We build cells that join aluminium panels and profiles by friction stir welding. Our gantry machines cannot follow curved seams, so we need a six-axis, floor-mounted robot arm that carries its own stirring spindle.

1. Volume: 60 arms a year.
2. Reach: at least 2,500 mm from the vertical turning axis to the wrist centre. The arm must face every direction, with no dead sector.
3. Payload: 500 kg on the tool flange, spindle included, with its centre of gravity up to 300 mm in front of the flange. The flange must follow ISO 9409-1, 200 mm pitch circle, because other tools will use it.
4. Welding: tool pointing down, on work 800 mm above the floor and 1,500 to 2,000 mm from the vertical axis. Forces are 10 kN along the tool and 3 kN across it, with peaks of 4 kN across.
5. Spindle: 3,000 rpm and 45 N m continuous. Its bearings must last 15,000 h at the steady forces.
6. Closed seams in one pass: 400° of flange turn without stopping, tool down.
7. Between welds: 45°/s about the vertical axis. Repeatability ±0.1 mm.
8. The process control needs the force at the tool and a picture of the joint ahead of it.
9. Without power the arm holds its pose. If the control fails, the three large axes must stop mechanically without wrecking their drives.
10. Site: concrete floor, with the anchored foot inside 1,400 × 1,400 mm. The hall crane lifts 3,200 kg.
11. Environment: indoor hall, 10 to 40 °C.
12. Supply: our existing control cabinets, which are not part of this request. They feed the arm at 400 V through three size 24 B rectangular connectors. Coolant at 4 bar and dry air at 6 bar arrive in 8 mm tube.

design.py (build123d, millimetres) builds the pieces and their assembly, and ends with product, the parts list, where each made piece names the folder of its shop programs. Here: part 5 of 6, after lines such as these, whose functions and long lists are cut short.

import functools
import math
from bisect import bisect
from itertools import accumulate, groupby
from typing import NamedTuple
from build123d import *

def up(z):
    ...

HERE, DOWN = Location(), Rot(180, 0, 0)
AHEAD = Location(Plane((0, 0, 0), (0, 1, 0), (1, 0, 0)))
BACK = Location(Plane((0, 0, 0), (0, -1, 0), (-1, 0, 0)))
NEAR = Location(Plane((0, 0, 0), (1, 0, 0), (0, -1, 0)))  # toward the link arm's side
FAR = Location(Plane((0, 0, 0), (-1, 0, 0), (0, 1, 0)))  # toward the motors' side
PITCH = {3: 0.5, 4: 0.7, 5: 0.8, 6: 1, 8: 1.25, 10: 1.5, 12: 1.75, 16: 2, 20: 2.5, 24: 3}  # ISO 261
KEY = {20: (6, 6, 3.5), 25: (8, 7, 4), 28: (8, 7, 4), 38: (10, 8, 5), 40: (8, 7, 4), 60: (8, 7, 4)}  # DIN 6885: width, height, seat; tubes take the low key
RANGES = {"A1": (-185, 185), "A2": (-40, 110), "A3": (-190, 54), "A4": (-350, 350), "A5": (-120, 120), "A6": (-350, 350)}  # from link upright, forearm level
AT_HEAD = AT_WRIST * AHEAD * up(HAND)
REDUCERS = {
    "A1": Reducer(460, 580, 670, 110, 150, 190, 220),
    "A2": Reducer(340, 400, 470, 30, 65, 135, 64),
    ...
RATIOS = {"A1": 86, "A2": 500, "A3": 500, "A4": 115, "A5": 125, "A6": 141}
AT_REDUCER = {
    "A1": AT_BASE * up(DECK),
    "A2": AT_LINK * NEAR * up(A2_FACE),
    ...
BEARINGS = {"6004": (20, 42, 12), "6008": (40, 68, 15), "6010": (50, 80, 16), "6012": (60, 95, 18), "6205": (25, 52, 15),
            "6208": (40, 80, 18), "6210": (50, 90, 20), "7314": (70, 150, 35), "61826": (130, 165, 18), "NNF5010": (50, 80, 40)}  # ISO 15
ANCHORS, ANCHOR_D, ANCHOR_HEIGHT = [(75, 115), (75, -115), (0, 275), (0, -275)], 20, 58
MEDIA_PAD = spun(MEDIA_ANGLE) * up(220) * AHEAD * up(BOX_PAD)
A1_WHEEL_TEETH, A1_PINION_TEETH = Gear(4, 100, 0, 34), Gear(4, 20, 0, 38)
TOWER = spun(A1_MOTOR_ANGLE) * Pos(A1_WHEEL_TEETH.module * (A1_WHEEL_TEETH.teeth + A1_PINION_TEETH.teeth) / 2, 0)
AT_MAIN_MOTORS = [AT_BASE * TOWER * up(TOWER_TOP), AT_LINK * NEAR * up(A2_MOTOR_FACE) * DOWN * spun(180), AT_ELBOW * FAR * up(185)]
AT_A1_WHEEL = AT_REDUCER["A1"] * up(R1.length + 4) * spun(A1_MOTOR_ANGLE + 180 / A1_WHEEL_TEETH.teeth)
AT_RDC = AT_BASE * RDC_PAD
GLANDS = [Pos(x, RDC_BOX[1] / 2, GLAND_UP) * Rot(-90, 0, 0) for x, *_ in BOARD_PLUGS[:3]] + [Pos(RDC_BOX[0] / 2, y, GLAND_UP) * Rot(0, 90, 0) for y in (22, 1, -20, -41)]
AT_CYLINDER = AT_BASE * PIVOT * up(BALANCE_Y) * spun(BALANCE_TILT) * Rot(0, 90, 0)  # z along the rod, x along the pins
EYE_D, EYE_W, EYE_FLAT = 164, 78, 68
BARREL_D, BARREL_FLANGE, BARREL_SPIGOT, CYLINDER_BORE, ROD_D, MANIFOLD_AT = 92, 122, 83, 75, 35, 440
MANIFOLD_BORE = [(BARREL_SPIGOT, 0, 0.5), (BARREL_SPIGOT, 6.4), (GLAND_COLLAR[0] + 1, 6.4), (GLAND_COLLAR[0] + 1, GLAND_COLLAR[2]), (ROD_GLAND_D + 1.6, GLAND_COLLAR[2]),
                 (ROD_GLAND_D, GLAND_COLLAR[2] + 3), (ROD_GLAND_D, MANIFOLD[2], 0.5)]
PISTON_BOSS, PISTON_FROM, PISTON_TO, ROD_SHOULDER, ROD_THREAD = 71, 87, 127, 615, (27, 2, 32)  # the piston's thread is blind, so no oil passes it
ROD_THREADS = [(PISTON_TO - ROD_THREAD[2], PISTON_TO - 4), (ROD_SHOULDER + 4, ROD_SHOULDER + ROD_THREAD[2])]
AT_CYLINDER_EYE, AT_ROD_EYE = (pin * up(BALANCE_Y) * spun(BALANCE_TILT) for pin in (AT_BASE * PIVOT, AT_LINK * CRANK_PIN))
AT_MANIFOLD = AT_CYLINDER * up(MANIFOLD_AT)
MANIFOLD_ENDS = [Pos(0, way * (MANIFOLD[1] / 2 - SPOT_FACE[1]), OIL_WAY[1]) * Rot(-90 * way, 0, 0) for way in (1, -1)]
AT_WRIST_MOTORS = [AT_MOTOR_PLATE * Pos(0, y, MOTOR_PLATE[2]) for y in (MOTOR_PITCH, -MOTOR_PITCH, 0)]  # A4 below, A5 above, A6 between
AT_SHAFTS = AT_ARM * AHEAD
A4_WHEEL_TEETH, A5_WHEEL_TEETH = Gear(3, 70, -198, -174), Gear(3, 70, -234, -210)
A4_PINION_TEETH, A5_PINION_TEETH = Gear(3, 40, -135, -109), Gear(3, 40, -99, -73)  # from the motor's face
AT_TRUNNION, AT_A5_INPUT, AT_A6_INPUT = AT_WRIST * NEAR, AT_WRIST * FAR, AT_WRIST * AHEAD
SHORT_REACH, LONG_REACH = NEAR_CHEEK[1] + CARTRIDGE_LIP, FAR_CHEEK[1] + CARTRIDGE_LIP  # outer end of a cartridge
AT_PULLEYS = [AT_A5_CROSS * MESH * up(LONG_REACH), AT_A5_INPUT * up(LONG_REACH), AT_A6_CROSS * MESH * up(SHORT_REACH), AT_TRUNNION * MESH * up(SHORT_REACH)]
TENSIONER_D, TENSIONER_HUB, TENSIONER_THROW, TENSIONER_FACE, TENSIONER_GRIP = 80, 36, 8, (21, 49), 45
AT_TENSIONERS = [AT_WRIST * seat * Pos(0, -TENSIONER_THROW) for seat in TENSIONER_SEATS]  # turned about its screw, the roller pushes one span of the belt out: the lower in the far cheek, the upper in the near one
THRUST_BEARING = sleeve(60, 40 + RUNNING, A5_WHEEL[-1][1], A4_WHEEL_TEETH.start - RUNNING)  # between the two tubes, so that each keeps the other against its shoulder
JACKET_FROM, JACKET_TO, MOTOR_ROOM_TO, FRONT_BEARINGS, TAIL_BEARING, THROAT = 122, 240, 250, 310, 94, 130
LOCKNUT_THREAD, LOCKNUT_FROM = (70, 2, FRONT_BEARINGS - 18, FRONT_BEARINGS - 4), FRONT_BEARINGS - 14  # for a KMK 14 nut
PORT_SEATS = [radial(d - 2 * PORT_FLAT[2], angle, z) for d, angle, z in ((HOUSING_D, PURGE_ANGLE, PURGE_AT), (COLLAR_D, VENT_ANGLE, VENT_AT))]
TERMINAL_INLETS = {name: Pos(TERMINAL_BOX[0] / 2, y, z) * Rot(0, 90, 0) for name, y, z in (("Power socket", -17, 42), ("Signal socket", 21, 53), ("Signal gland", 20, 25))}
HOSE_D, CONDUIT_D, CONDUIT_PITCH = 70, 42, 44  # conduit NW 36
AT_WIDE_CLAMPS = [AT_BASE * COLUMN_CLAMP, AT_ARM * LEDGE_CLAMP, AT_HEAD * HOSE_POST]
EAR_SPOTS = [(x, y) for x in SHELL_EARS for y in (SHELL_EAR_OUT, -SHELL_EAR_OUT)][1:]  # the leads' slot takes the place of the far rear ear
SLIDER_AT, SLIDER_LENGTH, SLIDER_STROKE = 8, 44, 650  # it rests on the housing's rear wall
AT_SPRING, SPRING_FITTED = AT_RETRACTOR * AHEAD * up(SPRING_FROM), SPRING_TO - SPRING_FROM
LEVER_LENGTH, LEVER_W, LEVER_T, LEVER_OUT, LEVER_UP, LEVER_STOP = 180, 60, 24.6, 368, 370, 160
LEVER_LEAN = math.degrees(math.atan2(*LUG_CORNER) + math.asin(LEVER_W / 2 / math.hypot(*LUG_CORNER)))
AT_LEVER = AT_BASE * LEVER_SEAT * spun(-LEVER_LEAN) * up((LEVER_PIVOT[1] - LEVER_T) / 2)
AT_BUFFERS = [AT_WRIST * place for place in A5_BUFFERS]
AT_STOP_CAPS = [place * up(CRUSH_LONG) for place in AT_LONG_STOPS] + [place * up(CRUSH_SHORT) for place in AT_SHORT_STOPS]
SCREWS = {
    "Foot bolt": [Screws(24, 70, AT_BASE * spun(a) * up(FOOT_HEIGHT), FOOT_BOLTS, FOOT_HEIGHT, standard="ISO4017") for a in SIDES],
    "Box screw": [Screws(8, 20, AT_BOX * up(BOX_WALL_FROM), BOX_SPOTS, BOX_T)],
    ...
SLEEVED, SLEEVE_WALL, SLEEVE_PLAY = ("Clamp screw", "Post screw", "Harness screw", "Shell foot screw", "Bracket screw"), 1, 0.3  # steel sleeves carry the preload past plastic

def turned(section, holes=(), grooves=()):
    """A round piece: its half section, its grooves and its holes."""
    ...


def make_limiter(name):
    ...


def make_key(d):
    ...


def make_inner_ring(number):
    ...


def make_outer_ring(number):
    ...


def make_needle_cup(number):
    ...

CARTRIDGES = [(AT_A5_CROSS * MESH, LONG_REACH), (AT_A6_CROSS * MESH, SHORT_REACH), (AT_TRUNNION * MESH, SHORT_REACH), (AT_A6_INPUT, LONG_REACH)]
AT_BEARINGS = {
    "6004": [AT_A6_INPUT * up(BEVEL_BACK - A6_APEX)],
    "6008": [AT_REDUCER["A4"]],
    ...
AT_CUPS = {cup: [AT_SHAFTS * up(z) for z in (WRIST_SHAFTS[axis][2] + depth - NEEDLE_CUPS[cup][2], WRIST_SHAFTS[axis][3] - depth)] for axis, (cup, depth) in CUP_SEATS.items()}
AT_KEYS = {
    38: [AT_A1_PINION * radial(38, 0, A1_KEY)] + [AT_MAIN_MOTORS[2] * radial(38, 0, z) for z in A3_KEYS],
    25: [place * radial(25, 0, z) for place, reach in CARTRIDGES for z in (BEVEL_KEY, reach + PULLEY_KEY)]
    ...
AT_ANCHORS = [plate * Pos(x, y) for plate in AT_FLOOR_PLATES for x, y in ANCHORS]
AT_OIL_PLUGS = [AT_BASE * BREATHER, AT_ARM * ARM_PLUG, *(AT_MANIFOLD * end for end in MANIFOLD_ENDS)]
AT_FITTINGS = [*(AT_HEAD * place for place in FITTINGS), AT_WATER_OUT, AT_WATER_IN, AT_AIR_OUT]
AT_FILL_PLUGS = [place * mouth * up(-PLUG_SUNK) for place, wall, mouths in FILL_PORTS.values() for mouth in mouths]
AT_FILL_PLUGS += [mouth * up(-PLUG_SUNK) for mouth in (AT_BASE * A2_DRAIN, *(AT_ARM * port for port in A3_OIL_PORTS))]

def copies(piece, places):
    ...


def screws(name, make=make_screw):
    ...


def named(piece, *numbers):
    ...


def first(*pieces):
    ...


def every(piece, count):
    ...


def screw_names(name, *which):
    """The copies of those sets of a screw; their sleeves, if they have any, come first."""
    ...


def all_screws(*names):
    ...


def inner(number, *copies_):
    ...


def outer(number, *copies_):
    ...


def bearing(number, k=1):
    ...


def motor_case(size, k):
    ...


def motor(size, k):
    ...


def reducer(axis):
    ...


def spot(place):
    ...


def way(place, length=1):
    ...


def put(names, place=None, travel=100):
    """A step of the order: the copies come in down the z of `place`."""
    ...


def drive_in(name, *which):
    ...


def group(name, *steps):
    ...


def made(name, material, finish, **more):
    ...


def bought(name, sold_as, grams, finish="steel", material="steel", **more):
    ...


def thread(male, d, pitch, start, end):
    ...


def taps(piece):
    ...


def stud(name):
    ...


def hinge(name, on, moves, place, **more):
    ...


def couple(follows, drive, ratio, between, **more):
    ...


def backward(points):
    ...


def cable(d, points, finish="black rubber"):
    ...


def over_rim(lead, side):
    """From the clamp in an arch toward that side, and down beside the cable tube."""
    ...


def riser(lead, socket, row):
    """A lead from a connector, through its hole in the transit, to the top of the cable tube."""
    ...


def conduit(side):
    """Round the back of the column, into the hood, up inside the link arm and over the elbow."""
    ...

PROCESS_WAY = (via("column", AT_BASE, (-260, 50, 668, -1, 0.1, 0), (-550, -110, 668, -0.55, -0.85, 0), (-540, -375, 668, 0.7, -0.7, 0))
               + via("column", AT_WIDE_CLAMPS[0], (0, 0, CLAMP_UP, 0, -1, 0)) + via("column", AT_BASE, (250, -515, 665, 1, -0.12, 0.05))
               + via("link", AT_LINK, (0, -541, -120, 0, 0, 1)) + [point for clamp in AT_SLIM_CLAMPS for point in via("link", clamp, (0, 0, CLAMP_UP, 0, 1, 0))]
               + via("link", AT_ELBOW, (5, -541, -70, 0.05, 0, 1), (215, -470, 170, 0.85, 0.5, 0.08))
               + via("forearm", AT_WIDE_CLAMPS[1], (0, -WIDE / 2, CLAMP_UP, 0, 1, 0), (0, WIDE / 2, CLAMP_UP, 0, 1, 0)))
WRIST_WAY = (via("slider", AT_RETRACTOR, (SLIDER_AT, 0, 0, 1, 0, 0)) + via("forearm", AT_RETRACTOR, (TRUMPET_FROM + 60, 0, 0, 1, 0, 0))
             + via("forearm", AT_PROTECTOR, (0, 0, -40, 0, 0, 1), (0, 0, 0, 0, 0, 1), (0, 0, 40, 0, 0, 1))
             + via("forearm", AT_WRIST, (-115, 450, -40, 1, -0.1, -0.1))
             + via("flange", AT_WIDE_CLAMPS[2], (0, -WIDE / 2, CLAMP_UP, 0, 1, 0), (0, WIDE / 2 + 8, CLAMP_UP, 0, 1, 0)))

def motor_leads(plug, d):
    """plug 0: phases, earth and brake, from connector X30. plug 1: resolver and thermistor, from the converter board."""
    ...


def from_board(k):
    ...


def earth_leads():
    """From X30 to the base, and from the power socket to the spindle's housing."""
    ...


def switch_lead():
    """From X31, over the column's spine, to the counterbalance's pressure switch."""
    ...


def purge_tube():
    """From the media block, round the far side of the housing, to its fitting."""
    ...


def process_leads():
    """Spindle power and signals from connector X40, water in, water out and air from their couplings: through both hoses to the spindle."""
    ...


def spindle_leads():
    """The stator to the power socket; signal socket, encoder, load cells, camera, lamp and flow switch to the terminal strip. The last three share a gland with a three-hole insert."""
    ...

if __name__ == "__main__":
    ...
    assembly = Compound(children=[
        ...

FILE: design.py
        *copies(make_outer_ring("6010"), AT_BEARINGS["6010"]),  # Bearing 6010 outer ring
        *copies(make_inner_ring("6012"), AT_BEARINGS["6012"]),  # Bearing 6012 inner ring
        *copies(make_outer_ring("6012"), AT_BEARINGS["6012"]),  # Bearing 6012 outer ring
        *copies(make_inner_ring("6205"), AT_BEARINGS["6205"]),  # Bearing 6205 inner ring
        *copies(make_outer_ring("6205"), AT_BEARINGS["6205"]),  # Bearing 6205 outer ring
        *copies(make_inner_ring("6208"), AT_BEARINGS["6208"]),  # Bearing 6208 inner ring
        *copies(make_outer_ring("6208"), AT_BEARINGS["6208"]),  # Bearing 6208 outer ring
        *copies(make_inner_ring("6210"), AT_BEARINGS["6210"]),  # Bearing 6210 inner ring
        *copies(make_outer_ring("6210"), AT_BEARINGS["6210"]),  # Bearing 6210 outer ring
        *copies(make_inner_ring("7314"), AT_BEARINGS["7314"]),  # Bearing 7314 inner ring
        *copies(make_outer_ring("7314"), AT_BEARINGS["7314"]),  # Bearing 7314 outer ring
        *copies(make_inner_ring("61826"), AT_BEARINGS["61826"]),  # Bearing 61826 inner ring
        *copies(make_outer_ring("61826"), AT_BEARINGS["61826"]),  # Bearing 61826 outer ring
        *copies(make_inner_ring("NNF5010"), AT_BEARINGS["NNF5010"]),  # Bearing NNF5010 inner ring
        *copies(make_outer_ring("NNF5010"), AT_BEARINGS["NNF5010"]),  # Bearing NNF5010 outer ring
        *copies(make_needle_cup("HK4020"), AT_CUPS["HK4020"]),  # Needle bearing HK4020
        *copies(make_needle_cup("HK2016"), AT_CUPS["HK2016"]),  # Needle bearing HK2016
        AT_SHAFTS * turned(THRUST_BEARING),  # Thrust bearing-1
        *copies(make_key(38), AT_KEYS[38]),  # Key 10
        *copies(make_key(25), AT_KEYS[25]),  # Key 8
        *copies(make_key(20), AT_KEYS[20]),  # Key 6
        *screws("Foot bolt"),  # Foot bolt
        *screws("Box screw"),  # Box screw
        *screws("Media plate screw"),  # Media plate screw
        *screws("Stop screw"),  # Stop screw
        *screws("Keeper screw"),  # Keeper screw
        *screws("Port block screw"),  # Port block screw
        *screws("Socket screw"),  # Socket screw
        *screws("A1 carrier screw"),  # A1 carrier screw
        *screws("A1 case screw"),  # A1 case screw
        *screws("A1 wheel screw"),  # A1 wheel screw
        *screws("A2 carrier screw"),  # A2 carrier screw
        *screws("A2 case screw"),  # A2 case screw
        *screws("A3 carrier screw"),  # A3 carrier screw
        *screws("A3 case screw"),  # A3 case screw
        *screws("A3 plate screw"),  # A3 plate screw
        *screws("Main motor screw"),  # Main motor screw
        *screws("Wrist motor screw"),  # Wrist motor screw
        *screws("Motor plate screw"),  # Motor plate screw
        *screws("A4 case screw"),  # A4 case screw
        *screws("A4 carrier screw"),  # A4 carrier screw
        *screws("A5 case screw"),  # A5 case screw
        *screws("A5 carrier screw"),  # A5 carrier screw
        *screws("A6 case screw"),  # A6 case screw
        *screws("A6 carrier screw"),  # A6 carrier screw
        *screws("Cartridge screw"),  # Cartridge screw
        *screws("Trunnion screw"),  # Trunnion screw
        *screws("Pulley screw"),  # Pulley screw
        *screws("Cover screw"),  # Cover screw
        *screws("Hub set screw"),  # Hub set screw
        *screws("Pin set screw"),  # Pin set screw
        *screws("Manifold screw"),  # Manifold screw
        *screws("Adapter screw"),  # Adapter screw
        *screws("Load cell screw"),  # Load cell screw
        *screws("Shield screw"),  # Shield screw
        *screws("Encoder screw"),  # Encoder screw
        *screws("Nose screw"),  # Nose screw
        *screws("Draw bolt"),  # Draw bolt
        *screws("Tool screw"),  # Tool screw
        *screws("Terminal box screw"),  # Terminal box screw
        *screws("Media block screw"),  # Media block screw
        *screws("Bracket screw"),  # Bracket screw
        *screws("Camera screw"),  # Camera screw
        *screws("Clamp screw"),  # Clamp screw
        *screws("Post screw"),  # Post screw
        *screws("Harness screw"),  # Harness screw
        *screws("Rail screw"),  # Rail screw
        *screws("Shell foot screw"),  # Shell foot screw
        *screws("Shell screw"),  # Shell screw
        *screws("Converter box screw"),  # Converter box screw
        *screws("Board screw"),  # Board screw
        *screws("Lid screw"),  # Lid screw
        *screws("Strip screw"),  # Strip screw
        *screws("Retainer screw"),  # Retainer screw
        *screws("Tensioner screw"),  # Tensioner screw
        *screws("Earth screw"),  # Earth screw
        *screws("Clamp screw", make_limiter),  # Clamp sleeve
        *screws("Post screw", make_limiter),  # Post sleeve
        *screws("Harness screw", make_limiter),  # Harness sleeve
        *screws("Shell foot screw", make_limiter),  # Shell foot sleeve
        *screws("Bracket screw", make_limiter),  # Bracket sleeve
    ])

    RED, DARK, BLACKED, RED_PLASTIC, DARK_PLASTIC = "#b4212b paint", "#2f3032 paint", "blackened steel", "#b4212b plastic", "#343537 plastic"
    IRON, C45, ALLOY, MILD, LIGHT = "ductile iron", "steel C45", "alloy steel 42CrMo4", "mild steel S235", "aluminium 6061-T6"
    MOTORS = {"Main": ("AC servo motor 400 V 8 kW, 48 N m rated up to 1600 rpm, 150 N m peak, 3500 rpm at most, with resolver and 24 V holding brake 60 N m", (27200, 10500, 2000, 300)),
              "A2": ("AC servo motor 400 V 8 kW, 48 N m rated up to 1600 rpm, 150 N m peak, 3500 rpm at most, with resolver and 24 V holding brake 90 N m", (28700, 10800, 3500, 300)),
              "Wrist": ("AC servo motor 400 V 4.5 kW, 22 N m rated up to 1950 rpm, 55 N m peak, 3500 rpm at most, with resolver and 24 V holding brake 32 N m", (12500, 4200, 1100, 200))}
    REDUCER_DATA = {"A1": (11760, 60000, (105, 120, 18)), "A2": (11500, 45000, (58, 80, 2)), "A3": (9000, 25000, (48, 64, 2.5)),  # N m rated at 15 rpm, and tilting; kg of case, carrier, input
                    "A4": (3800, 9000, (22, 26, 3)), "A5": (2450, 7000, (11, 17, 1)), "A6": (1500, 6000, (7, 10, 0.5))}
    BEARING_KINDS = {"7314": "greased 40 degree angular contact ball", "NNF5010": "sealed full-complement cylindrical roller"}
    A1_STAGE, WRIST_STAGE = A1_WHEEL_TEETH.teeth / A1_PINION_TEETH.teeth, A4_WHEEL_TEETH.teeth / A4_PINION_TEETH.teeth
    CROSS_SHAFTS = ["Long cross shaft-1", "Short cross shaft-1", "Short cross shaft-2", "Long cross shaft-2"]
    SPACERS = [shaft.replace("cross shaft", "spacer") for shaft in CROSS_SHAFTS]
    CRUSH_STOPS = every("Long crush stop", 4) + every("Short crush stop", 2)
    SLEEVES = ["Long cartridge-1", "Short cartridge-1", "Trunnion-1", "Long cartridge-2"]

    def cross_shaft_body(k):
        return [CROSS_SHAFTS[k], SPACERS[k], f"Bevel gear-{k + 1}", *inner("6205", 2 * k + 1, 2 * k + 2), *named("Key 8", 2 * k + 1, 2 * k + 2)]

    def pulley(k):
        return [f"Pulley-{k}", f"Pulley washer-{k}", f"Pulley screw-{k}"]

    def key_step(d, k):
        return put(f"Key {KEY[d][0]}-{k}", AT_KEYS[d][k - 1], 20)

    def cartridge_steps(k):
        """Seal and bearings are pressed into the sleeve first; it then goes onto the shaft by its inner rings, which the spacer joins."""
        out = CARTRIDGES[k][0]
        return [group(f"bearing sleeve {k + 1}", put("@trunnion" if k == 2 else SLEEVES[k]), put(bearing("6205", 2 * k + 1), out * DOWN),
                      *(put(copy, out, 220) for copy in (f"Cartridge seal-{k + 1}", SPACERS[k], bearing("6205", 2 * k + 2)))),
                group(f"cartridge {k + 1}", put(CROSS_SHAFTS[k]), key_step(25, 2 * k + 1),
                      *(put(copy, out, 220) for copy in (f"Bevel gear-{k + 1}", f"@bearing sleeve {k + 1}")), key_step(25, 2 * k + 2))]

    def fitting_steps(start, end):
        return [put(f"Elbow fitting-{k + 1}", AT_FITTINGS[k], 20) for k in range(start, end)]

    def port_block_steps(k):
        return [*(put(copy, AT_HEAD * PORT_SEATS[k - 1], 30) for copy in (f"Port seal-{k + 1}", f"Port block-{k}")), *drive_in("Port block screw", k - 1)]

    def plug_steps(*numbers):
        return [put(f"Fill plug-{k}", AT_FILL_PLUGS[k - 1], 30) for k in numbers]

    def buffer_steps(*numbers):
        return [put(f"Buffer-{k}", AT_BUFFERS[k - 1], 30) for k in numbers]

    def stop_steps(*numbers):
        return [step for k in numbers for step in (put(CRUSH_STOPS[k - 1], AT_STOP_CAPS[k - 1], 30), *drive_in("Stop screw", k - 1), put(f"Stop cap-{k}", AT_STOP_CAPS[k - 1], 30))]

    def clamp_steps(size, k, place, screw_set):
        return [put(f"{size} clamp saddle-{k}", place, 30), put(f"{size} clamp cap-{k}", place, 30), *screw_set]

    product = {
        "name": "Six-axis friction stir welding robot arm",
        "yearly": 60,
        "pieces": {
            **made("Base", IRON, DARK), **made("Swing housing", IRON, DARK), **made("Wrist cover", "aluminium A356", RED),
            **{name: entry for material, finish, names in [
                (IRON, RED, ["Column", "Link arm", "Forearm", "Wrist fork"]),
                (MILD, DARK, ["Floor plate", "Connector box", "Box side", "Box frame", "Media plate", "Retractor rail"]),
                ("foam", "black rubber", ["Box gasket"]),  # closed-cell EPDM
                ("aluminium 6061-T4", RED, ["Long crush stop", "Short crush stop"]),
                (MILD, RED, ["Wrist motor plate"]),
                (MILD, BLACKED, ["Pulley washer"]),
                ("structural steel S355", DARK, ["Cylinder eye", "Cylinder barrel", "Stop lever"]),
                (C45, DARK, ["Manifold", "Rod gland", "Spindle adapter", "Spindle housing", "Nose cap", "End shield"]),
                (C45, RED, ["A3 motor plate", "Sensor plate"]),
                (C45, BLACKED, ["Cable tube", "Coupling", "Pin keeper", "Pinion spacer", "Long cartridge", "Short cartridge", "Trunnion", "Trunnion ring", "Centring bush"]),
                (ALLOY, BLACKED, ["Pivot pin", "Rod pin", "A3 input shaft", "A5 input shaft", "Long cross shaft", "Short cross shaft", "Tool flange", "Tool holder"]),
                (ALLOY, "steel", ["A1 wheel", "A1 pinion shaft", "A4 wheel", "A5 wheel", "A4 pinion", "A5 pinion"]),
                ("case-hardening steel 16MnCr5", "steel", ["Long spacer", "Short spacer"]),
                ("hardened shaft steel", "steel", ["A4 shaft", "A5 shaft", "A6 shaft"]),
                ("tool steel H13", "steel", ["Stirring tool"]),  # vacuum-hardened, and tempered twice at 570 C to 48 to 52 HRC
                ("stainless steel 304", "stainless steel", ["Cooling jacket"]),
                ("spring steel", BLACKED, ["Retractor spring"]),
                ("aluminium 7075-T6", "aluminium", ["Pulley"]),
                (LIGHT, DARK, ["Converter box", "Converter lid", "Terminal box", "Terminal lid", "Media block", "Port block"]),
                ("FR4", "green plastic", ["Resolver board"]),
                ("PA12", RED_PLASTIC, ["Slim clamp saddle", "Slim clamp cap", "Wide clamp saddle", "Wide clamp cap", "Harness clamp", "Hose protector", "Camera bracket"]),
                ("PA12", DARK_PLASTIC, ["Rear lower shell", "Rear upper shell", "Front lower shell", "Front upper shell", "Spring seat", "Trumpet", "Hose post", "Accumulator rest"]),
            ] for piece in names for name, entry in made(piece, material, finish).items()},
            **made("Piston", C45, "steel", threads=taps("Piston")),
            **made("Piston rod", ALLOY, "chrome", threads=[thread(True, *ROD_THREAD[:2], up(start), up(end)) for start, end in ROD_THREADS]),
            **made("Rod eye", C45, DARK, threads=taps("Rod eye")),
            **made("Spindle shaft", ALLOY, "steel", threads=[thread(True, *LOCKNUT_THREAD[:2], up(LOCKNUT_THREAD[2]), up(LOCKNUT_THREAD[3]))]),
            **{f"{size} motor {part}": {"bought": sold_as, "grams": grams, "finish": DARK if part == "stator" else "steel", "material": "steel"}
               for size, (sold_as, masses) in MOTORS.items() for part, grams in zip(("stator", "rotor", "brake", "resolver"), masses)},
            **{f"{axis} reducer {part}": {"bought": f"cycloidal reducer {REDUCERS[axis].flange} mm with its spur pre-stage, ratio {RATIOS[axis]}, {torque} N m rated at 15 rpm, "
                                                    f"{5 * torque} N m momentary, sealed, with main bearings for {tilt} N m tilting",
                                          "grams": 1000 * kg, "material": "steel", "threads": taps(f"{axis} reducer {part}"),
                                          "finish": {"A4 case": RED, "A6 case": DARK}.get(f"{axis} {part}", BLACKED)}
               for axis, (torque, tilt, masses) in REDUCER_DATA.items() for part, kg in zip(("case", "carrier", "input"), masses)},
            **{f"Bearing {number} {ring} ring": {"bought": f"{BEARING_KINDS.get(number, 'sealed ball')} bearing {number}, {d} x {outside} x {width}",
                                                 "finish": "steel", "material": "steel"}
               for number, (d, outside, width) in BEARINGS.items() for ring in ("inner", "outer")},
            **{name: {"bought": f"{sets[0].standard} M{sets[0].d}x{sets[0].length}" + " 12.9" * (sets[0].standard == "ISO4762"), "finish": BLACKED} for name, sets in SCREWS.items()},
            **{name.replace("screw", "sleeve"): {"bought": f"steel compression limiter for M{SCREWS[name][0].d}, {SCREWS[name][0].grip:g} long", "material": "steel", "finish": "zinc steel"}
               for name in SLEEVED},
            "Anchor nut": {"bought": "ISO4032 M20", "finish": BLACKED}, "Shell nut": {"bought": "ISO4032 M5"}, "Coupling nut": {"bought": "ISO4035 M16x1.5"},
            "Plate dowel": {"bought": "ISO2338 10x30"}, "Flange pin": {"bought": "ISO2338 12x24"}, "Drive pin": {"bought": "ISO2338 8x20"},
            "Gland seal": {"bought": "ORING 61x3", "material": "rubber NBR"}, "Barrel seal": {"bought": "ORING 77x3", "material": "rubber NBR"},
            "Front jacket seal": {"bought": "ORING 195x3", "material": "rubber FKM"},
            "Jacket seal": {"bought": "ORING 200x3", "material": "rubber FKM"}, "Port seal": {"bought": "ORING 10x2", "material": "rubber FKM"},
            **bought("Anchor rod", "resin anchor rod M20, the end above the floor", 140, BLACKED, threads=[thread(True, ANCHOR_D, PITCH[ANCHOR_D], HERE, up(ANCHOR_HEIGHT))]),
            **bought("Needle bearing HK4020", "sealed needle roller bearing HK4020-2RS, 40 x 47 x 20", 54), **bought("Needle bearing HK2016", "sealed needle roller bearing HK2016-2RS, 20 x 26 x 16", 19),
            **bought("Thrust bearing", "needle thrust bearing AXK4060 with one race washer, 40 x 60 x 4", 28), **bought("Retainer washer", "large washer ISO 7094, 9 x 28 x 3", 13),
            **bought("Belt tensioner hub", "eccentric belt tensioner, roller 80 x 28, throw 8", 330), **bought("Belt tensioner roller", "eccentric belt tensioner, roller 80 x 28, throw 8", 260),
            **bought("Key 10", "parallel key DIN 6885 A 10 x 8 x 45", 27), **bought("Key 8", "parallel key DIN 6885 A 8 x 7 x 22", 9), **bought("Key 6", "parallel key DIN 6885 A 6 x 6 x 22", 6),
            **bought("Connector", "keyed heavy-duty connector size 24 B, 690 V 80 A, bulkhead socket with hood", 900, DARK, "aluminium"),
            **bought("Tube seal", "radial shaft seal 140 x 170 x 15 FKM", 150, "black rubber", "rubber FKM"),
            **bought("A3 shaft seal", "radial shaft seal 48 x 72 x 8 FKM", 26, "black rubber", "rubber FKM"),
            **bought("A4 shaft seal", "radial shaft seal 60 x 85 x 8 FKM", 35, "black rubber", "rubber FKM"),
            **bought("A5 shaft seal", "radial shaft seal 40 x 62 x 7 FKM", 18, "black rubber", "rubber FKM"),
            **bought("Cartridge seal", "radial shaft seal 32 x 45 x 7 FKM", 10, "black rubber", "rubber FKM"),
            **bought("Nose seal", "radial shaft seal 85 x 110 x 12 FKM", 65, "black rubber", "rubber FKM"),
            **bought("Piston seal", "hydraulic piston seal for a groove 75 x 64 x 4.2, polyurethane ring on an NBR energiser, 400 bar", 6, "black rubber", "rubber NBR"),
            **bought("Guide ring", "slit piston guide ring 75 x 70 x 5.4, bronze-filled PTFE", 9, "brown plastic", "PTFE"),
            **bought("Rod seal", "hydraulic rod seal 35 x 45 x 8, 400 bar", 6, "black rubber", "rubber NBR"),
            **bought("Rod wiper", "hydraulic rod wiper 35 x 45 x 7", 8, "black rubber", "rubber NBR"),
            **bought("Rod guide", "bronze guide bush ISO 4379, 35 E6 x 45 s6 x 50", 270, "bronze", "bronze"),
            **bought("Accumulator", "diaphragm accumulator 2.8 l, 350 bar, nitrogen at 150 bar, stud with captive seal ISO 9974-2", 10000, DARK, threads=stud("Accumulator")),
            **bought("Gauge", "pressure gauge 50 mm, 400 bar, M12 x 1.5 with captive seal", 120, threads=stud("Port")),
            **bought("Fill valve", "hydraulic fill coupling 400 bar, M12 x 1.5 with captive seal", 60, threads=stud("Port")),
            **bought("Burst disc", "burst disc plug 350 bar, M12 x 1.5 with captive seal", 40, threads=stud("Port")),
            **bought("Pressure switch", "pressure switch 24 V, opens under 120 bar, for 400 bar, M12 x 1.5 with captive seal", 110, threads=stud("Port")),
            **bought("Oil plug", "screw plug M16 x 1.5 with captive seal ISO 9974-4, 400 bar", 40, RED, threads=stud("Oil plug")),
            **bought("Fill plug", "magnetic taper sealing plug DIN 906 M16 x 1.5", 13, BLACKED, threads=stud("Fill plug")),
            **bought("Grease nipple", "funnel grease nipple DIN 3405 M10 x 1", 6, BLACKED, threads=stud("Fitting")),
            **bought("Clevis shim", "shim ring DIN 988, 50 x 62 x 2", 16),
            **bought("Lever pivot", "shoulder screw ISO 7379, 20 x 25, thread M16", 165, BLACKED, threads=stud("Lever pivot")),
            **bought("A1 circlip", "circlip DIN 471, 40 x 1.75", 7, BLACKED, "spring steel", flexible=True),
            **bought("Gland circlip", "circlip DIN 471, 65 x 2.5", 20, BLACKED, "spring steel", flexible=True),
            **bought("A4 circlip", "circlip DIN 471, 60 x 2", 15, BLACKED, "spring steel", flexible=True),
            **bought("A5 circlip", "circlip DIN 471, 40 x 1.75", 7, BLACKED, "spring steel", flexible=True),
            **bought("Media coupling", "self-sealing bulkhead quick coupling M16 x 1.5 for 8 mm tube", 95, "nickel", "brass", threads=stud("Media coupling")),
            **bought("Buffer", "polyurethane stop buffer 40 x 25 with stud M10", 70, RED_PLASTIC, "rubber", threads=stud("Buffer")),
            **bought("Stop cap", "polyurethane push-in bumper 40 x 4 for a 27 mm hole", 12, RED_PLASTIC, "rubber"),
            **bought("Cable transit", "split multi-cable transit seal, EPDM, IP54, for an opening 230 x 84 and eleven leads", 660, "black rubber", "rubber EPDM"),
            **bought("Lead clamp", "split multi-cable clamping insert, EPDM, for a 128 mm bore and thirteen leads", 650, "black rubber", "rubber EPDM"),
            **bought("Gland", "cable gland M12 x 1.5", 12, "nickel", "brass", threads=stud("Gland")),
            **bought("Signal gland", "cable gland M16 x 1.5", 25, "nickel", "brass", threads=stud("Signal gland")),
            **bought("Power socket", "keyed round power connector size M40, 630 V 70 A, socket M32 x 1.5 with plug", 380, DARK, "zinc", threads=stud("Power socket")),
            **bought("Signal socket", "keyed round signal connector size M23, socket M20 x 1.5 with plug", 110, DARK, "zinc", threads=stud("Signal socket")),
            **bought("Lead sleeve", "silicone insulating sleeve 14 x 10, 70 long", 7, "black rubber", "silicone"),
            **bought("Grommet", "cable grommet for a 12 mm hole in a 5 mm wall", 1, "black rubber", "rubber NBR"),
            **bought("Earth lug", "angled crimp ring terminal M6, 6 mm2, for the protective earth", 4, "copper", "copper"),
            **bought("Way plug", "taper sealing plug DIN 906 M10 x 1", 4, "brass", "brass", threads=stud("Fitting")),
            **bought("Board spacer", "brass spacer 6 x 3.2 x 10", 2, "brass", "brass"),
            **bought("A6 coupling", "rigid keyed shaft coupling 28 / 20", 720, BLACKED, threads=taps("Motor hub")),
            **bought("A5 bevel pinion", "hardened and ground mitre gear, module 3, 28 teeth, bore 40", 480),
            **bought("A6 bevel pinion", "hardened and ground mitre gear, module 3, 28 teeth, bore 20", 670),
            **bought("Bevel gear", "hardened and ground mitre gear, module 3, 28 teeth, bore 25", 630),
            **bought("A5 belt", "carbon cord toothed belt 880-8M-25", 105, "black rubber", "rubber"), **bought("A6 belt", "carbon cord toothed belt 840-8M-25", 100, "black rubber", "rubber"),
            **bought("Spindle stator", "built-in spindle motor 400 V 14 kW, 45 N m rated, 100 N m peak, 3000 rpm, with thermistor", 16000, "copper"),
            **bought("Spindle rotor", "built-in spindle motor 400 V 14 kW, 45 N m rated, 100 N m peak, 3000 rpm, with thermistor", 6500),
            **bought("Encoder", "bearingless ring encoder, supply 24 V, RS-422 outputs, bore 40", 300, DARK, "aluminium"),
            **bought("Encoder ring", "bearingless ring encoder, supply 24 V, RS-422 outputs, bore 40", 350),
            **bought("Locknut", "locknut KMK 14 with locking screw, M70 x 2", 260, threads=[thread(False, *LOCKNUT_THREAD[:2], up(LOCKNUT_FROM), up(FRONT_BEARINGS))]),
            **bought("Terminal strip", "junction block 24 V for ten keyed signal plugs", 25, "grey plastic", "PA6", threads=taps("Terminal strip")),
            **bought("Load cell", "ring load cell 120 kN for M16", 170, "stainless steel", "stainless steel"),
            **bought("Flow switch", "coolant flow switch 24 V, M12 x 1.5", 450, DARK, "aluminium", threads=stud("Port")),
            **bought("Air valve", "purge air throttle valve M12 x 1.5", 80, DARK, "aluminium", threads=stud("Port")),
            **bought("Elbow fitting", "swivel elbow push-in fitting M10 x 1 for 8 mm tube", 25, DARK, "brass", threads=stud("Fitting")),
            **bought("Camera", "seam camera 24 V 3 W", 180, RED, "aluminium", threads=taps("Camera")),
            **bought("Ring lamp", "LED ring lamp 24 V 4 W", 150, RED, "aluminium", threads=taps("Camera")),
        },
        "bodies": {
            "base": first("Base", "A1 reducer carrier"),
            "stop lever": ["Stop lever-1"],
            "column": [*named("Fill plug", 2, 8), "Grease nipple-1",
                       *first("Column", "Cable tube", "Lead clamp", "A1 reducer case", "A2 reducer carrier", "Converter box", "Converter lid", "Resolver board", "Pivot pin", "Pin set screw", "Oil plug",
                              "Wide clamp saddle", "Wide clamp cap"), *motor_case("Main", 1), *motor_case("A2", 1), *outer("6208", 1), *inner("NNF5010", 1, 2),
                       *CRUSH_STOPS[2:4], *named("Stop cap", 3, 4), *screw_names("Stop screw", 2, 3), *named("Port seal", 4, 5), *first("Pin keeper", "Keeper screw"),
                       *every("Board spacer", 4), *every("Gland", len(GLANDS)), *every("Retainer washer", 2), *screw_names("Main motor screw", 0, 1), *screw_names("Clamp screw", 2),
                       *all_screws("A1 case screw", "Retainer screw", "A2 carrier screw", "Converter box screw", "Board screw"), *screw_names("Lid screw", 0)],
            "A1 wheel": [*first("A1 wheel", "A1 reducer input"), *screw_names("A1 wheel screw")],

            "A1 rotor": [*first("Main motor rotor", "Coupling", "Hub set screw", "A1 pinion shaft", "A1 circlip", "Key 10"), *inner("6208", 1)],
            "A2 rotor": ["A2 motor rotor-1", "A2 reducer input-1"],
            "cylinder": [*first("Cylinder eye", "Cylinder barrel", "Manifold", "Barrel seal", "Rod seal", "Rod guide", "Gauge", "Fill valve"),
                         *first("Rod gland", "Gland circlip", "Gland seal", "Rod wiper", "Burst disc", "Pressure switch"), *outer("NNF5010", 1, 2),
                         *every("Accumulator", 2), *every("Accumulator rest", 2), *named("Oil plug", 3, 4), *screw_names("Manifold screw")],
            "rod": [*first("Piston rod", "Piston", "Piston seal", "Rod eye"), *every("Guide ring", 2), *outer("NNF5010", 3)],
            "link": [*first("Link arm", "A2 reducer case", "A3 reducer case", "Rod pin", "Clevis shim"), "Pin set screw-2", "Grease nipple-2", *inner("NNF5010", 3), *every("Slim clamp saddle", 2),
                     *every("Slim clamp cap", 2), *every("Harness clamp", 4), *screw_names("Clamp screw", 0, 1), *screw_names("Harness screw", 0, 1),
                     *all_screws("A2 case screw", "A3 case screw")],
            "forearm": [*first("Forearm", "A3 reducer carrier", "A4 reducer case", "A3 motor plate", "A3 shaft seal", "Wrist motor plate", "Retractor rail", "Rear lower shell",
                               "Rear upper shell", "Front lower shell", "Front upper shell", "Trumpet", "Retractor spring", "A4 shaft seal"), "Fill plug-3", *outer("6010", 1, 2),
                        "Hose protector-1",  # it rides on the wrist hose
                        *motor_case("Main", 2), *motor_case("Wrist", 1), *motor_case("Wrist", 2), *motor_case("Wrist", 3), *outer("6012", 1), *every("Plate dowel", 2),
                        *CRUSH_STOPS[4:], *named("Stop cap", 5, 6), *screw_names("Stop screw", 4, 5), *named("Port seal", 6, 7), *named("Fill plug", 9, 10),
                        "Oil plug-2", "Wide clamp saddle-2", "Wide clamp cap-2", *named("Harness clamp", 5, 6), *every("Shell nut", len(EAR_SPOTS)),
                        *screw_names("Main motor screw", 2), *screw_names("Clamp screw", 3), *screw_names("Harness screw", 2),
                        *all_screws("A3 carrier screw", "A3 plate screw", "Wrist motor screw", "Motor plate screw", "A4 case screw", "Rail screw", "Shell foot screw", "Shell screw")],
            "slider": ["Spring seat-1"],
            "A3 rotor": ["Main motor rotor-2", "Coupling-2", "Hub set screw-2", "A3 input shaft-1", "A3 reducer input-1", *named("Key 10", 2, 3)],
            "A4 rotor": ["Wrist motor rotor-1", "A4 pinion-1", "Hub set screw-3", *inner("6010", 1)],
            "A5 rotor": ["Wrist motor rotor-2", "A5 pinion-1", "Hub set screw-4", *inner("6010", 2)],
            "A4 shaft": [*first("A4 shaft", "A4 wheel", "A4 circlip", "A4 reducer input"), *inner("6012", 1), *named("Key 8", 11, 12), *every("Needle bearing HK4020", 2)],
            "A5 shaft": [*first("A5 shaft", "A5 wheel", "A5 circlip", "A5 bevel pinion", "Pinion spacer", "Thrust bearing"), *inner("6008", 1), *named("Key 8", 13, 14), *every("Needle bearing HK2016", 2)],
            "A6 shaft": ["Wrist motor rotor-3", "Hub set screw-5", *first("A6 shaft", "A6 coupling", "A6 bevel pinion"), *inner("6004", 1), *every("Key 6", 2)],
            "fork": [*first("Wrist fork", "A4 reducer carrier", "A5 reducer carrier", "Long cartridge", "Short cartridge", "Centring bush", "A5 belt", "A6 belt"), *every("Wrist cover", 2),
                     *outer("6004", 1), *outer("6008", 1), *outer("61826", 1), *outer("6205", 1, 2, 3, 4, 9), *screw_names("Cartridge screw", 0, 1),
                     *every("Belt tensioner hub", 2), *every("Buffer", 2), *named("Fill plug", 4, 5), *every("Cartridge seal", 2), "A5 shaft seal-1",
                     *all_screws("A4 carrier screw", "A5 carrier screw", "Tensioner screw", "Cover screw")],
            "A5 cross shaft": cross_shaft_body(0) + pulley(1),
            "A5 tensioner": ["Belt tensioner roller-1"], "A6 tensioner": ["Belt tensioner roller-2"],
            "A5 input": ["A5 reducer input-1", "A5 input shaft-1", *inner("6205", 9), *named("Key 8", 9, 10), *pulley(2)],
            "A6 cross shaft": cross_shaft_body(1) + pulley(3),
            "swing": [*first("Swing housing", "A5 reducer case", "A6 reducer case", "Trunnion", "Trunnion ring"), "Long cartridge-2", *inner("61826", 1), *outer("6205", 5, 6, 7, 8),
                      *named("Fill plug", 6, 7), *named("Cartridge seal", 3, 4), *screw_names("Cartridge screw", 2), *all_screws("A5 case screw", "A6 case screw", "Trunnion screw")],
            "A6 idler": cross_shaft_body(2) + pulley(4),
            "A6 input": [*cross_shaft_body(3), "A6 reducer input-1"],
            "flange": [*first("Tool flange", "A6 reducer carrier", "Flange pin", "Spindle adapter", "Sensor plate", "Spindle housing", "Cooling jacket", "End shield", "Nose cap",
                              "Nose seal", "Spindle stator", "Encoder", "Terminal box", "Terminal strip", "Media block", "Flow switch", "Air valve", "Camera bracket", "Camera", "Ring lamp", "Hose post"),
                       "Wide clamp saddle-3", "Wide clamp cap-3", *every("Load cell", 3), *screw_names("Lid screw", 1), *every("Elbow fitting", len(AT_FITTINGS)),
                       *first("Terminal lid", *TERMINAL_INLETS, "Lead sleeve", "Jacket seal", "Front jacket seal", "Way plug"), *every("Port seal", 3), *every("Port block", 2),
                       *every("Grommet", 2), "Earth lug-2", "Earth screw-2", *outer("6210", 1), *outer("7314", 1, 2),
                       *all_screws("A6 carrier screw", "Adapter screw", "Load cell screw", "Shield screw", "Encoder screw", "Nose screw", "Terminal box screw", "Media block screw",
                                   "Bracket screw", "Camera screw", "Post screw", "Strip screw", "Port block screw")],
            "spindle": [*first("Spindle shaft", "Spindle rotor", "Encoder ring", "Locknut", "Tool holder", "Stirring tool", "Draw bolt", "Tool screw"), *every("Drive pin", 2),
                        *inner("6210", 1), *inner("7314", 1, 2)],
        },
        "joins": [
            ["Cylinder barrel-1", "Cylinder eye-1", "weld"],  # MAG, all round
            ["Connector box-1", "Box frame-1", "weld"], *[[side, other, "weld"] for side in every("Box side", 2) for other in first("Connector box", "Box frame")],  # MAG, every seam tight
            *[[f"Stop cap-{k}", cup, "press"] for k, cup in enumerate(CRUSH_STOPS, 1)],
            ["Gland circlip-1", "Rod gland-1", "snap"],
            *[[grommet, "Terminal box-1", "snap"] for grommet in every("Grommet", 2)],
            *[[ring, "Piston-1", "snap"] for ring in every("Guide ring", 2)],
            *[[rest, "Cylinder barrel-1", "glue"] for rest in every("Accumulator rest", 2)],  # they only steady the vessels
            *[[copy, holder, "press"] for holder, held in [
                ("Base-1", first("Tube seal", "Cable transit")), ("Column-1", ["Cable tube-1", *outer("6208", 1)]), ("A1 pinion shaft-1", inner("6208", 1)),
                ("Cable tube-1", ["Lead clamp-1"]),
                ("Pivot pin-1", inner("NNF5010", 1, 2)), ("Cylinder eye-1", outer("NNF5010", 1, 2)), ("Rod pin-1", inner("NNF5010", 3)), ("Rod eye-1", outer("NNF5010", 3)),
                ("Piston-1", ["Piston seal-1"]), ("Rod gland-1", first("Rod guide", "Rod seal", "Rod wiper")), ("Coupling-2", ["A3 input shaft-1"]),
                ("Forearm-1", ["A3 shaft seal-1", "A4 shaft seal-1", *every("Plate dowel", 2), *outer("6012", 1)]),
                ("A4 shaft-1", ["A4 wheel-1", *inner("6012", 1), *every("Needle bearing HK4020", 2)]),
                ("A5 shaft-1", [*first("A5 wheel", "A5 bevel pinion"), *inner("6008", 1), *every("Needle bearing HK2016", 2)]),
                ("A6 shaft-1", ["A6 bevel pinion-1", *inner("6004", 1)]), ("A4 reducer carrier-1", ["A5 shaft seal-1", *outer("6008", 1)]),
                ("Wrist fork-1", ["Centring bush-1", *outer("6004", 1)]), ("Trunnion-1", inner("61826", 1)),
                *[(CROSS_SHAFTS[k], [f"Bevel gear-{k + 1}", *inner("6205", 2 * k + 1, 2 * k + 2)]) for k in range(4)],
                *[(SLEEVES[k], [f"Cartridge seal-{k + 1}", *outer("6205", 2 * k + 1, 2 * k + 2)]) for k in range(4)],
                ("Centring bush-1", outer("6205", 9)), ("A5 input shaft-1", inner("6205", 9)), ("Tool flange-1", ["Flange pin-1"]),
                ("Spindle housing-1", ["Cooling jacket-1"]), ("Cooling jacket-1", ["Spindle stator-1"]), ("Nose cap-1", ["Nose seal-1"]),
                ("Spindle housing-1", ["Lead sleeve-1"]), ("Sensor plate-1", every("Load cell", 3)), ("A4 pinion-1", inner("6010", 1)), ("A5 pinion-1", inner("6010", 2)),
                ("End shield-1", outer("6210", 1)), ("Forearm-1", outer("6010", 1, 2)), ("Wrist fork-1", outer("61826", 1)),  # push fits that slide as the shafts warm
                ("Spindle shaft-1", [*first("Spindle rotor", "Encoder ring"), *every("Drive pin", 2), *inner("6210", 1), *inner("7314", 1, 2)]),  # rotor and rings go on warm
            ] for copy in held],
        ],
        "joints": [
            hinge("A1", "base", "column", AT_REDUCER["A1"], range=RANGES["A1"]),
            hinge("A2", "column", "link", AT_REDUCER["A2"] * DOWN, range=RANGES["A2"]),
            hinge("A3", "link", "forearm", AT_REDUCER["A3"] * DOWN, range=RANGES["A3"]),
            hinge("A4", "forearm", "fork", AT_REDUCER["A4"] * DOWN, range=RANGES["A4"]),
            hinge("A5", "fork", "swing", AT_A5_INPUT, range=RANGES["A5"]),
            hinge("A6", "swing", "flange", AT_REDUCER["A6"] * DOWN, range=RANGES["A6"]),
            hinge("spindle", "flange", "spindle", AT_HEAD * up(FRONT_BEARINGS)),
            hinge("A1 wheel", "column", "A1 wheel", AT_A1_WHEEL), hinge("A1 rotor", "column", "A1 rotor", AT_MAIN_MOTORS[0]),
            hinge("A2 rotor", "column", "A2 rotor", AT_MAIN_MOTORS[1]), hinge("A3 rotor", "forearm", "A3 rotor", AT_MAIN_MOTORS[2]),
            hinge("A4 shaft", "forearm", "A4 shaft", AT_SHAFTS), hinge("A4 rotor", "forearm", "A4 rotor", AT_WRIST_MOTORS[0] * DOWN),
            hinge("A5 input", "fork", "A5 input", AT_PULLEYS[1]), hinge("A5 cross shaft", "fork", "A5 cross shaft", AT_PULLEYS[0]),
            # The A5 and A6 shafts have their ball bearings in the fork, and run in the next tube's needle bearings too
            hinge("A5 shaft", "fork", "A5 shaft", AT_REDUCER["A4"] * DOWN), hinge("A5 rotor", "forearm", "A5 rotor", AT_WRIST_MOTORS[1] * DOWN),
            hinge("A6 input", "swing", "A6 input", AT_A6_INPUT * up(LONG_REACH)), hinge("A6 idler", "swing", "A6 idler", AT_PULLEYS[3] * DOWN),
            hinge("A6 cross shaft", "fork", "A6 cross shaft", AT_PULLEYS[2] * DOWN), hinge("A6 shaft", "fork", "A6 shaft", AT_BEARINGS["6004"][0]),
            *[hinge(roller, "fork", roller, place * up(sum(TENSIONER_FACE) / 2)) for roller, place in zip(("A5 tensioner", "A6 tensioner"), AT_TENSIONERS)],  # their belts turn them
            hinge("trailing stop", "base", "stop lever", AT_LEVER * up(LEVER_T / 2), range=[0, 2 * LEVER_LEAN]),
            hinge("balance pivot", "column", "cylinder", AT_CYLINDER_EYE * DOWN),
            {"name": "balance rod", "type": "slide", "on": "cylinder", "moves": "rod", "at": spot(AT_MANIFOLD), "axis": way(AT_CYLINDER),
             "range": [EYE_FLAT - PISTON_BOSS, MANIFOLD_AT + MANIFOLD_BORE[1][1] - PISTON_TO]},
            {"name": "retractor", "type": "slide", "on": "forearm", "moves": "slider", "at": spot(AT_SPRING), "axis": way(AT_SPRING), "range": [0, SLIDER_STROKE]},
        ],
        "loops": [{"between": ["rod", "link"], "at": spot(AT_ROD_EYE), "axis": [0, 1, 0]}],
        "stops": [{"joint": "retractor", "at": 0, "between": ["Spring seat-1", "Rear lower shell-1"]},
                  {"joint": "retractor", "at": SLIDER_STROKE, "between": ["Spring seat-1", "Front lower shell-1"]},
                  {"joint": "trailing stop", "at": 0, "between": ["Stop lever-1", "Stop cap-1"]},
                  {"joint": "trailing stop", "at": 2 * LEVER_LEAN, "between": ["Stop lever-1", "Stop cap-2"]}],
        "followers": [{"joint": "trailing stop", "between": ["Stop lever-1", "Column-1"], "pushed": True}],
        "springs": [{"copy": "Retractor spring-1", "from": ["forearm", spot(AT_SPRING * up(SPRING_FITTED))], "to": ["slider", spot(AT_SPRING)]}],
        "couples": [
            couple("A1 wheel", "A1", -RATIOS["A1"], first("A1 reducer input", "A1 reducer carrier"), unit=True),
            couple("A1 rotor", "A1 wheel", -A1_STAGE, first("A1 pinion shaft", "A1 wheel")),
            couple("A2 rotor", "A2", -RATIOS["A2"], first("A2 reducer input", "A2 reducer case"), unit=True),
            couple("A3 rotor", "A3", RATIOS["A3"], first("A3 reducer input", "A3 reducer carrier"), unit=True),
            couple("A4 shaft", "A4", -RATIOS["A4"], first("A4 reducer input", "A4 reducer carrier"), unit=True),
            couple("A4 rotor", "A4 shaft", -WRIST_STAGE, first("A4 pinion", "A4 wheel")),
            couple("A5 input", "A5", -RATIOS["A5"], first("A5 reducer input", "A5 reducer case"), unit=True),
            {"follows": "A5 cross shaft", "drive": "A5 input", "between": ["Pulley-1", "Pulley-2"], "belt": "A5 belt-1"},
            couple("A5 shaft", "A5 cross shaft", 1, ["A5 bevel pinion-1", "Bevel gear-1"]),
            couple("A5 rotor", "A5 shaft", -WRIST_STAGE, first("A5 pinion", "A5 wheel")),
            couple("A6 input", "A6", -RATIOS["A6"], first("A6 reducer input", "A6 reducer carrier"), unit=True),
            couple("A6 idler", "A6 input", 1, named("Bevel gear", 3, 4)),
            {"follows": "A6 cross shaft", "drive": "A6 idler", "between": ["Pulley-3", "Pulley-4"], "belt": "A6 belt-1"},
            couple("A6 shaft", "A6 cross shaft", 1, ["A6 bevel pinion-1", "Bevel gear-2"]),
        ],
        # Motor torque x ratio x 0.8 (0.75 through the wrist's longer trains), or what the reducer bears where that is less.
        # Rated torque is for holding and for welding, under 3 rpm of the joint, where a reducer bears 1.6 times its torque at 15 rpm; top speed is for moves between welds.
        # Peak torque is that of an emergency stop by the motors, and lies under each reducer's momentary torque.
        # So do the brakes of A2 and A3, which can give 45 and 30 kN m when they close at speed.
        # The retractor pays out the wrist hose for the whole range of A4, of A5 and of A6. A4 and A6 wind it the same way,
        # so the controller keeps their sum within 350 degrees either way, and above -210 while A5 is bent past 5.
        # With A5 past 95, it also keeps the hose's clamp out of the inside of the bend.
        # Stretched out with the full payload A2 holds 27 to 30 kN m, of which the counterbalance takes 14.
        "drives": [
            {"joint": "A1", "by": ["Main motor stator-1", "Main motor rotor-1"], "rated": 13500, "peak": 27000, "speed": 45, "brake": True},
            {"joint": "A2", "by": ["A2 motor stator-1", "A2 motor rotor-1"], "rated": 17000, "peak": 34000, "speed": 40, "brake": True},
            {"joint": "A3", "by": ["Main motor stator-2", "Main motor rotor-2"], "rated": 13500, "peak": 27000, "speed": 38, "brake": True},
            {"joint": "A4", "by": ["Wrist motor stator-1", "Wrist motor rotor-1"], "rated": 3500, "peak": 8800, "speed": 90, "brake": True},
            {"joint": "A5", "by": ["Wrist motor stator-2", "Wrist motor rotor-2"], "rated": 3600, "peak": 9000, "speed": 83, "brake": True, "with": "A4"},
            {"joint": "A6", "by": ["Wrist motor stator-3", "Wrist motor rotor-3"], "rated": 2300, "peak": 5800, "speed": 130, "brake": True, "with": "A4"},  # and with A5
            {"joint": "spindle", "by": first("Spindle stator", "Spindle rotor"), "rated": 45, "peak": 100, "speed": 18000},
        ],
        "tools": [{"on": "Tool flange-1", "at": spot(AT_HEAD), "payload_kg": 500}],
        # Rails, all from the cabinets, which are left out and hold the breakers, the fuses and the drives' overload trips:
        #   X30: six servo amplifiers, 3 x 400 V; A1-A3 20 A (36 A peak) on 4 mm2, A4-A6 10 A (25 A peak); 24 V 6 A for the brakes, two cores in each motor lead.
        #        Each lead has its earth core, which earths the motor and its link; the base and the spindle's housing have earth screws of their own.
        #   X31: 24 V 0.5 A and RS-485 to the resolver board, which excites (7 V, 10 kHz) and reads the six resolvers, one screened lead each.
        #        Two more cores go to the counterbalance's pressure switch, which lies in the stop circuit.
        #   X40: spindle drive, 3 x 400 V 28 A (60 A peak); 24 V 1 A for encoder, flow switch, camera and lamp, which draw 0.45 A.
        #        The encoder's RS-422 pairs go to the spindle drive; the load cells have their 10 V and their signals from the cabinet's bridge amplifier.
        #        Water with glycol and inhibitor at 4 bar and dry air at 6 bar have their couplings on the media plate, outside the connector box.
        #   Every lead that passes A1 is PUR robot cable rated for 360 degrees of torsion a metre; the three tubes are polyurethane.
        #   The cabinets' two-channel stop circuit cuts X30 and X40; without 24 V every brake closes.
        "cables": [
            cable(HOSE_D, PROCESS_WAY), cable(HOSE_D, WRIST_WAY), cable(CONDUIT_D, conduit(1)), cable(CONDUIT_D, conduit(-1)),
            *motor_leads(0, 13), *motor_leads(1, 7),
            cable(7, riser("data", 1, 0) + over_rim("data", 70) + backward(from_board(6))), *process_leads(), *spindle_leads(), *earth_leads(), switch_lead(), purge_tube(),
        ],
        "order": [
            group("A1 pinion", put("A1 pinion shaft-1"), put(bearing("6208"), HERE, 260), put("A1 circlip-1", HERE, 260), key_step(38, 1)),
            group("A1 gear", put(reducer("A1")), put("A1 wheel-1", HERE), *drive_in("A1 wheel screw")),
            group("turret", put("Column-1"), put("Cable tube-1", HERE, 800), put("@A1 pinion", DOWN, 600),
                  *[{"put": [f"Retainer washer-{k + 1}"], "path": [[0, 0, -4], way(TOWER * side, 20), [0, 0, -150]]} for k, side in enumerate((NEAR, FAR))],
                  *drive_in("Retainer screw"), put("@A1 gear", DOWN, 400), *drive_in("A1 case screw")),
            group("stand", put("Base-1"), put("Tube seal-1", HERE, 300), *plug_steps(1), *stop_steps(1, 2), put("Stop lever-1", AHEAD, 60), put("Lever pivot-1", AHEAD, 80),
                  put("@turret", HERE, 400), *drive_in("A1 carrier screw"), put("Earth lug-1", DOWN), *drive_in("Earth screw", 0)),
            put(every("Floor plate", 4)), put(every("Anchor rod", len(AT_ANCHORS)), HERE), put(every("Anchor nut", len(AT_ANCHORS)), HERE),
            put("@stand", HERE), *drive_in("Foot bolt"),
            group("media plate", put("Media plate-1"), put(every("Media coupling", 3), MEDIA_PAD), put(every("Coupling nut", 3), MEDIA_PAD * DOWN, 30)),
            put("@media plate", MEDIA_PAD), *drive_in("Media plate screw"),
            group("connector box", put("Box frame-1"), put("Connector box-1", BACK), put("Box side-1", NEAR), put("Box side-2", FAR)),
            put("Cable transit-1", BACK), put("Box gasket-1", BACK), put("@connector box", BACK), *drive_in("Box screw"), put(every("Connector", 3), BACK), *drive_in("Socket screw"),
            group("A1 motor", put(motor("Main", 1)), put("Coupling-1", DOWN), *drive_in("Hub set screw", 0)),
            put("@A1 motor", HERE, 600), *drive_in("Main motor screw", 0),
            *stop_steps(3, 4), *plug_steps(2, 8), put("Oil plug-1", AT_OIL_PLUGS[0]),
            *clamp_steps("Wide", 1, AT_WIDE_CLAMPS[0], drive_in("Clamp screw", 2)),
            group("link arm", put("Link arm-1"), put(reducer("A2"), FAR, 200), *drive_in("A2 case screw"), put(reducer("A3"), FAR, 250), *drive_in("A3 case screw"),
                  put(named("Port seal", 4, 5, 6, 7), FAR, 20)),
            put("@link arm", NEAR, 600), *drive_in("A2 carrier screw"), put(motor("A2", 1), FAR, 500), *drive_in("Main motor screw", 1),
            put("Converter box-1", FAR), *drive_in("Converter box screw"), *[put(f"Gland-{k + 1}", AT_RDC * place, 20) for k, place in enumerate(GLANDS)],
            put(every("Board spacer", 4), FAR), put("Resolver board-1", FAR), *drive_in("Board screw"), put("Converter lid-1", FAR), *drive_in("Lid screw", 0),
            # counterbalance
            group("piston", put("Piston rod-1"), put("Piston-1", AT_CYLINDER * DOWN), put("Piston seal-1", AT_CYLINDER * DOWN), put("Guide ring-1", AT_CYLINDER * DOWN),
                  put("Guide ring-2", AT_CYLINDER, 560)),
            group("rod gland", put("Rod gland-1"), put("Rod seal-1", AT_CYLINDER * DOWN), put("Rod guide-1", AT_CYLINDER * DOWN), put(first("Rod wiper", "Gland seal"), AT_CYLINDER)),
            group("gland", put("Manifold-1"), put("@rod gland", AT_CYLINDER * DOWN, 130), put("Gland circlip-1", AT_CYLINDER), put("Barrel seal-1", AT_CYLINDER * DOWN),
                  put("Oil plug-3", AT_OIL_PLUGS[2]), put("Oil plug-4", AT_OIL_PLUGS[3]), put(first("Burst disc", "Pressure switch"), FAR), put(first("Gauge", "Fill valve"), FAR)),
            group("rod end", put("Rod eye-1"), put(bearing("NNF5010", 3), NEAR)),
            group("counterbalance", put("Cylinder barrel-1"), put("Cylinder eye-1", AT_CYLINDER * DOWN), put(bearing("NNF5010", 1), FAR), put(bearing("NNF5010", 2), NEAR),
                  put("@piston", AT_CYLINDER, 400), put("@gland", AT_CYLINDER, 260), *drive_in("Manifold screw"), put("@rod end", AT_CYLINDER),
                  *[{"put": [f"Accumulator-{k + 1}"], "path": [way(AT_CYLINDER, -16), way(AT_MANIFOLD * end, 200)]} for k, end in enumerate(MANIFOLD_ENDS)],
                  *[{"put": [rest], "path": [way(AT_CYLINDER, -150), way(AT_MANIFOLD * end, 10), [0, -120, 0]]} for rest, end in zip(every("Accumulator rest", 2), MANIFOLD_ENDS)]),
            {**put("@counterbalance", Rot(0, 14, 0) * BACK, 300), "turn": {"at": spot(AT_ROD_EYE), "axis": [0, 1, 0], "angle": 25}},
            put("Pivot pin-1", NEAR, 200), put("Pin keeper-1", FAR, 40), *drive_in("Keeper screw"),
            put("Clevis shim-1", DOWN, 125), put("Rod pin-1", NEAR, 200), *drive_in("Pin set screw"), put(every("Grease nipple", 2), NEAR, 20),
            # elbow
            group("forearm", put("Forearm-1"), put("A3 shaft seal-1", NEAR), *stop_steps(5, 6), *plug_steps(3, 9, 10), put("Oil plug-2", FAR)),
            put("@forearm", FAR, 300), *drive_in("A3 carrier screw"),
            group("A3 shaft", put("A3 input shaft-1"), key_step(38, 2), key_step(38, 3), put("Coupling-2", FAR)),
            put("A3 motor plate-1", FAR), *drive_in("A3 plate screw"),
            group("A3 motor", put(motor("Main", 2)), put("@A3 shaft", NEAR), *drive_in("Hub set screw", 1)), put("@A3 motor", FAR, 450), *drive_in("Main motor screw", 2),
            # wrist
            group("trunnion", put("Trunnion-1"), put(bearing("61826"), FAR), put("Trunnion ring-1", FAR)),
            *[step for k in range(4) for step in cartridge_steps(k)],
            group("outer shaft", put("A4 shaft-1"), put("Needle bearing HK4020-1", BACK), put("Needle bearing HK4020-2", AHEAD), key_step(25, 12)),
            group("middle shaft", put("A5 shaft-1"), put("Needle bearing HK2016-1", BACK), put("Needle bearing HK2016-2", AHEAD)),
            group("shafts", put(reducer("A4")), put("A5 shaft seal-1", AHEAD), put(bearing("6008"), AHEAD),
                  put("@outer shaft", BACK, 150), put("@middle shaft", BACK, 950), put("Pinion spacer-1", AHEAD),
                  key_step(25, 14), put("A5 bevel pinion-1", AHEAD), put("A6 shaft-1", BACK, 1100), key_step(20, 2), put("A6 bevel pinion-1", AHEAD), put(bearing("6004"), AHEAD)),
            group("hand", put("Swing housing-1"), *plug_steps(6, 7), put("@cartridge 4", AHEAD, 220), *drive_in("Cartridge screw", 2), put(reducer("A6"), AHEAD), *drive_in("A6 case screw"),
                  put("Tool flange-1", AHEAD), *drive_in("A6 carrier screw"), put(reducer("A5"), FAR, 120), *drive_in("A5 case screw")),
            group("A5 stub", put("Centring bush-1"), put(bearing("6205", 9), FAR), put("A5 input shaft-1", NEAR), key_step(25, 9), key_step(25, 10)),
            group("wrist", put("Wrist fork-1"), *plug_steps(4, 5), *buffer_steps(1, 2),
                  put("@shafts", BACK, 220), *drive_in("A4 carrier screw"), put("@cartridge 1", FAR, 200), put("@cartridge 2", NEAR, 120),
                  *drive_in("Cartridge screw", 0, 1), put("@hand", AHEAD, 300), put("@A5 stub", FAR, 120), *drive_in("A5 carrier screw"),
                  put("@cartridge 3", NEAR, 120), *drive_in("Trunnion screw"), put(named("Pulley", 1, 2), FAR), put(named("Pulley", 3, 4), NEAR),
                  put("A5 belt-1", FAR), put("A6 belt-1", NEAR), put(named("Pulley washer", 1, 2), FAR), put(named("Pulley washer", 3, 4), NEAR), *drive_in("Pulley screw"),
                  *[put([f"Belt tensioner hub-{k + 1}", f"Belt tensioner roller-{k + 1}"], place) for k, place in enumerate(AT_TENSIONERS)], *drive_in("Tensioner screw"),
                  put("Wrist cover-1", NEAR), put("Wrist cover-2", FAR), *drive_in("Cover screw")),
            put("@wrist", AHEAD, 820), {"put": screw_names("A4 case screw")[:7], "path": [[136, 0, 0], [0, 0, 200]]},
            {"put": screw_names("A4 case screw")[7:], "path": [[136, 0, 0], [0, 0, -200]]}, put("A4 shaft seal-1", BACK, 200), put(bearing("6012"), BACK, 200),
            {"put": ["Key 8-11"], "path": [[0, 8, 0], [-200, 0, 0]]}, put("A4 wheel-1", BACK, 200), put("A4 circlip-1", BACK, 200),
            put("Thrust bearing-1", BACK, 200), {"put": ["Key 8-13"], "path": [[0, 8, 0], [-200, 0, 0]]}, put("A5 wheel-1", BACK, 200), put("A5 circlip-1", BACK, 200),
            {"put": ["Key 6-1"], "path": [[0, 8, 0], [-200, 0, 0]]},
            put(every("Plate dowel", 2), BACK), put("Wrist motor plate-1", BACK), *drive_in("Motor plate screw"),
            *[group(pinion, put(f"{pinion}-1"), put(bearing("6010", k), AHEAD)) for k, pinion in enumerate(("A4 pinion", "A5 pinion"), 1)],
            *[step for k, hub in enumerate(("@A4 pinion", "@A5 pinion", "A6 coupling-1")) for step in (
                group(f"A{k + 4} motor", put(motor("Wrist", k + 1)), put(hub, AHEAD), *drive_in("Hub set screw", k + 2)), put(f"@A{k + 4} motor", BACK, 450),
                *drive_in("Wrist motor screw", k))],
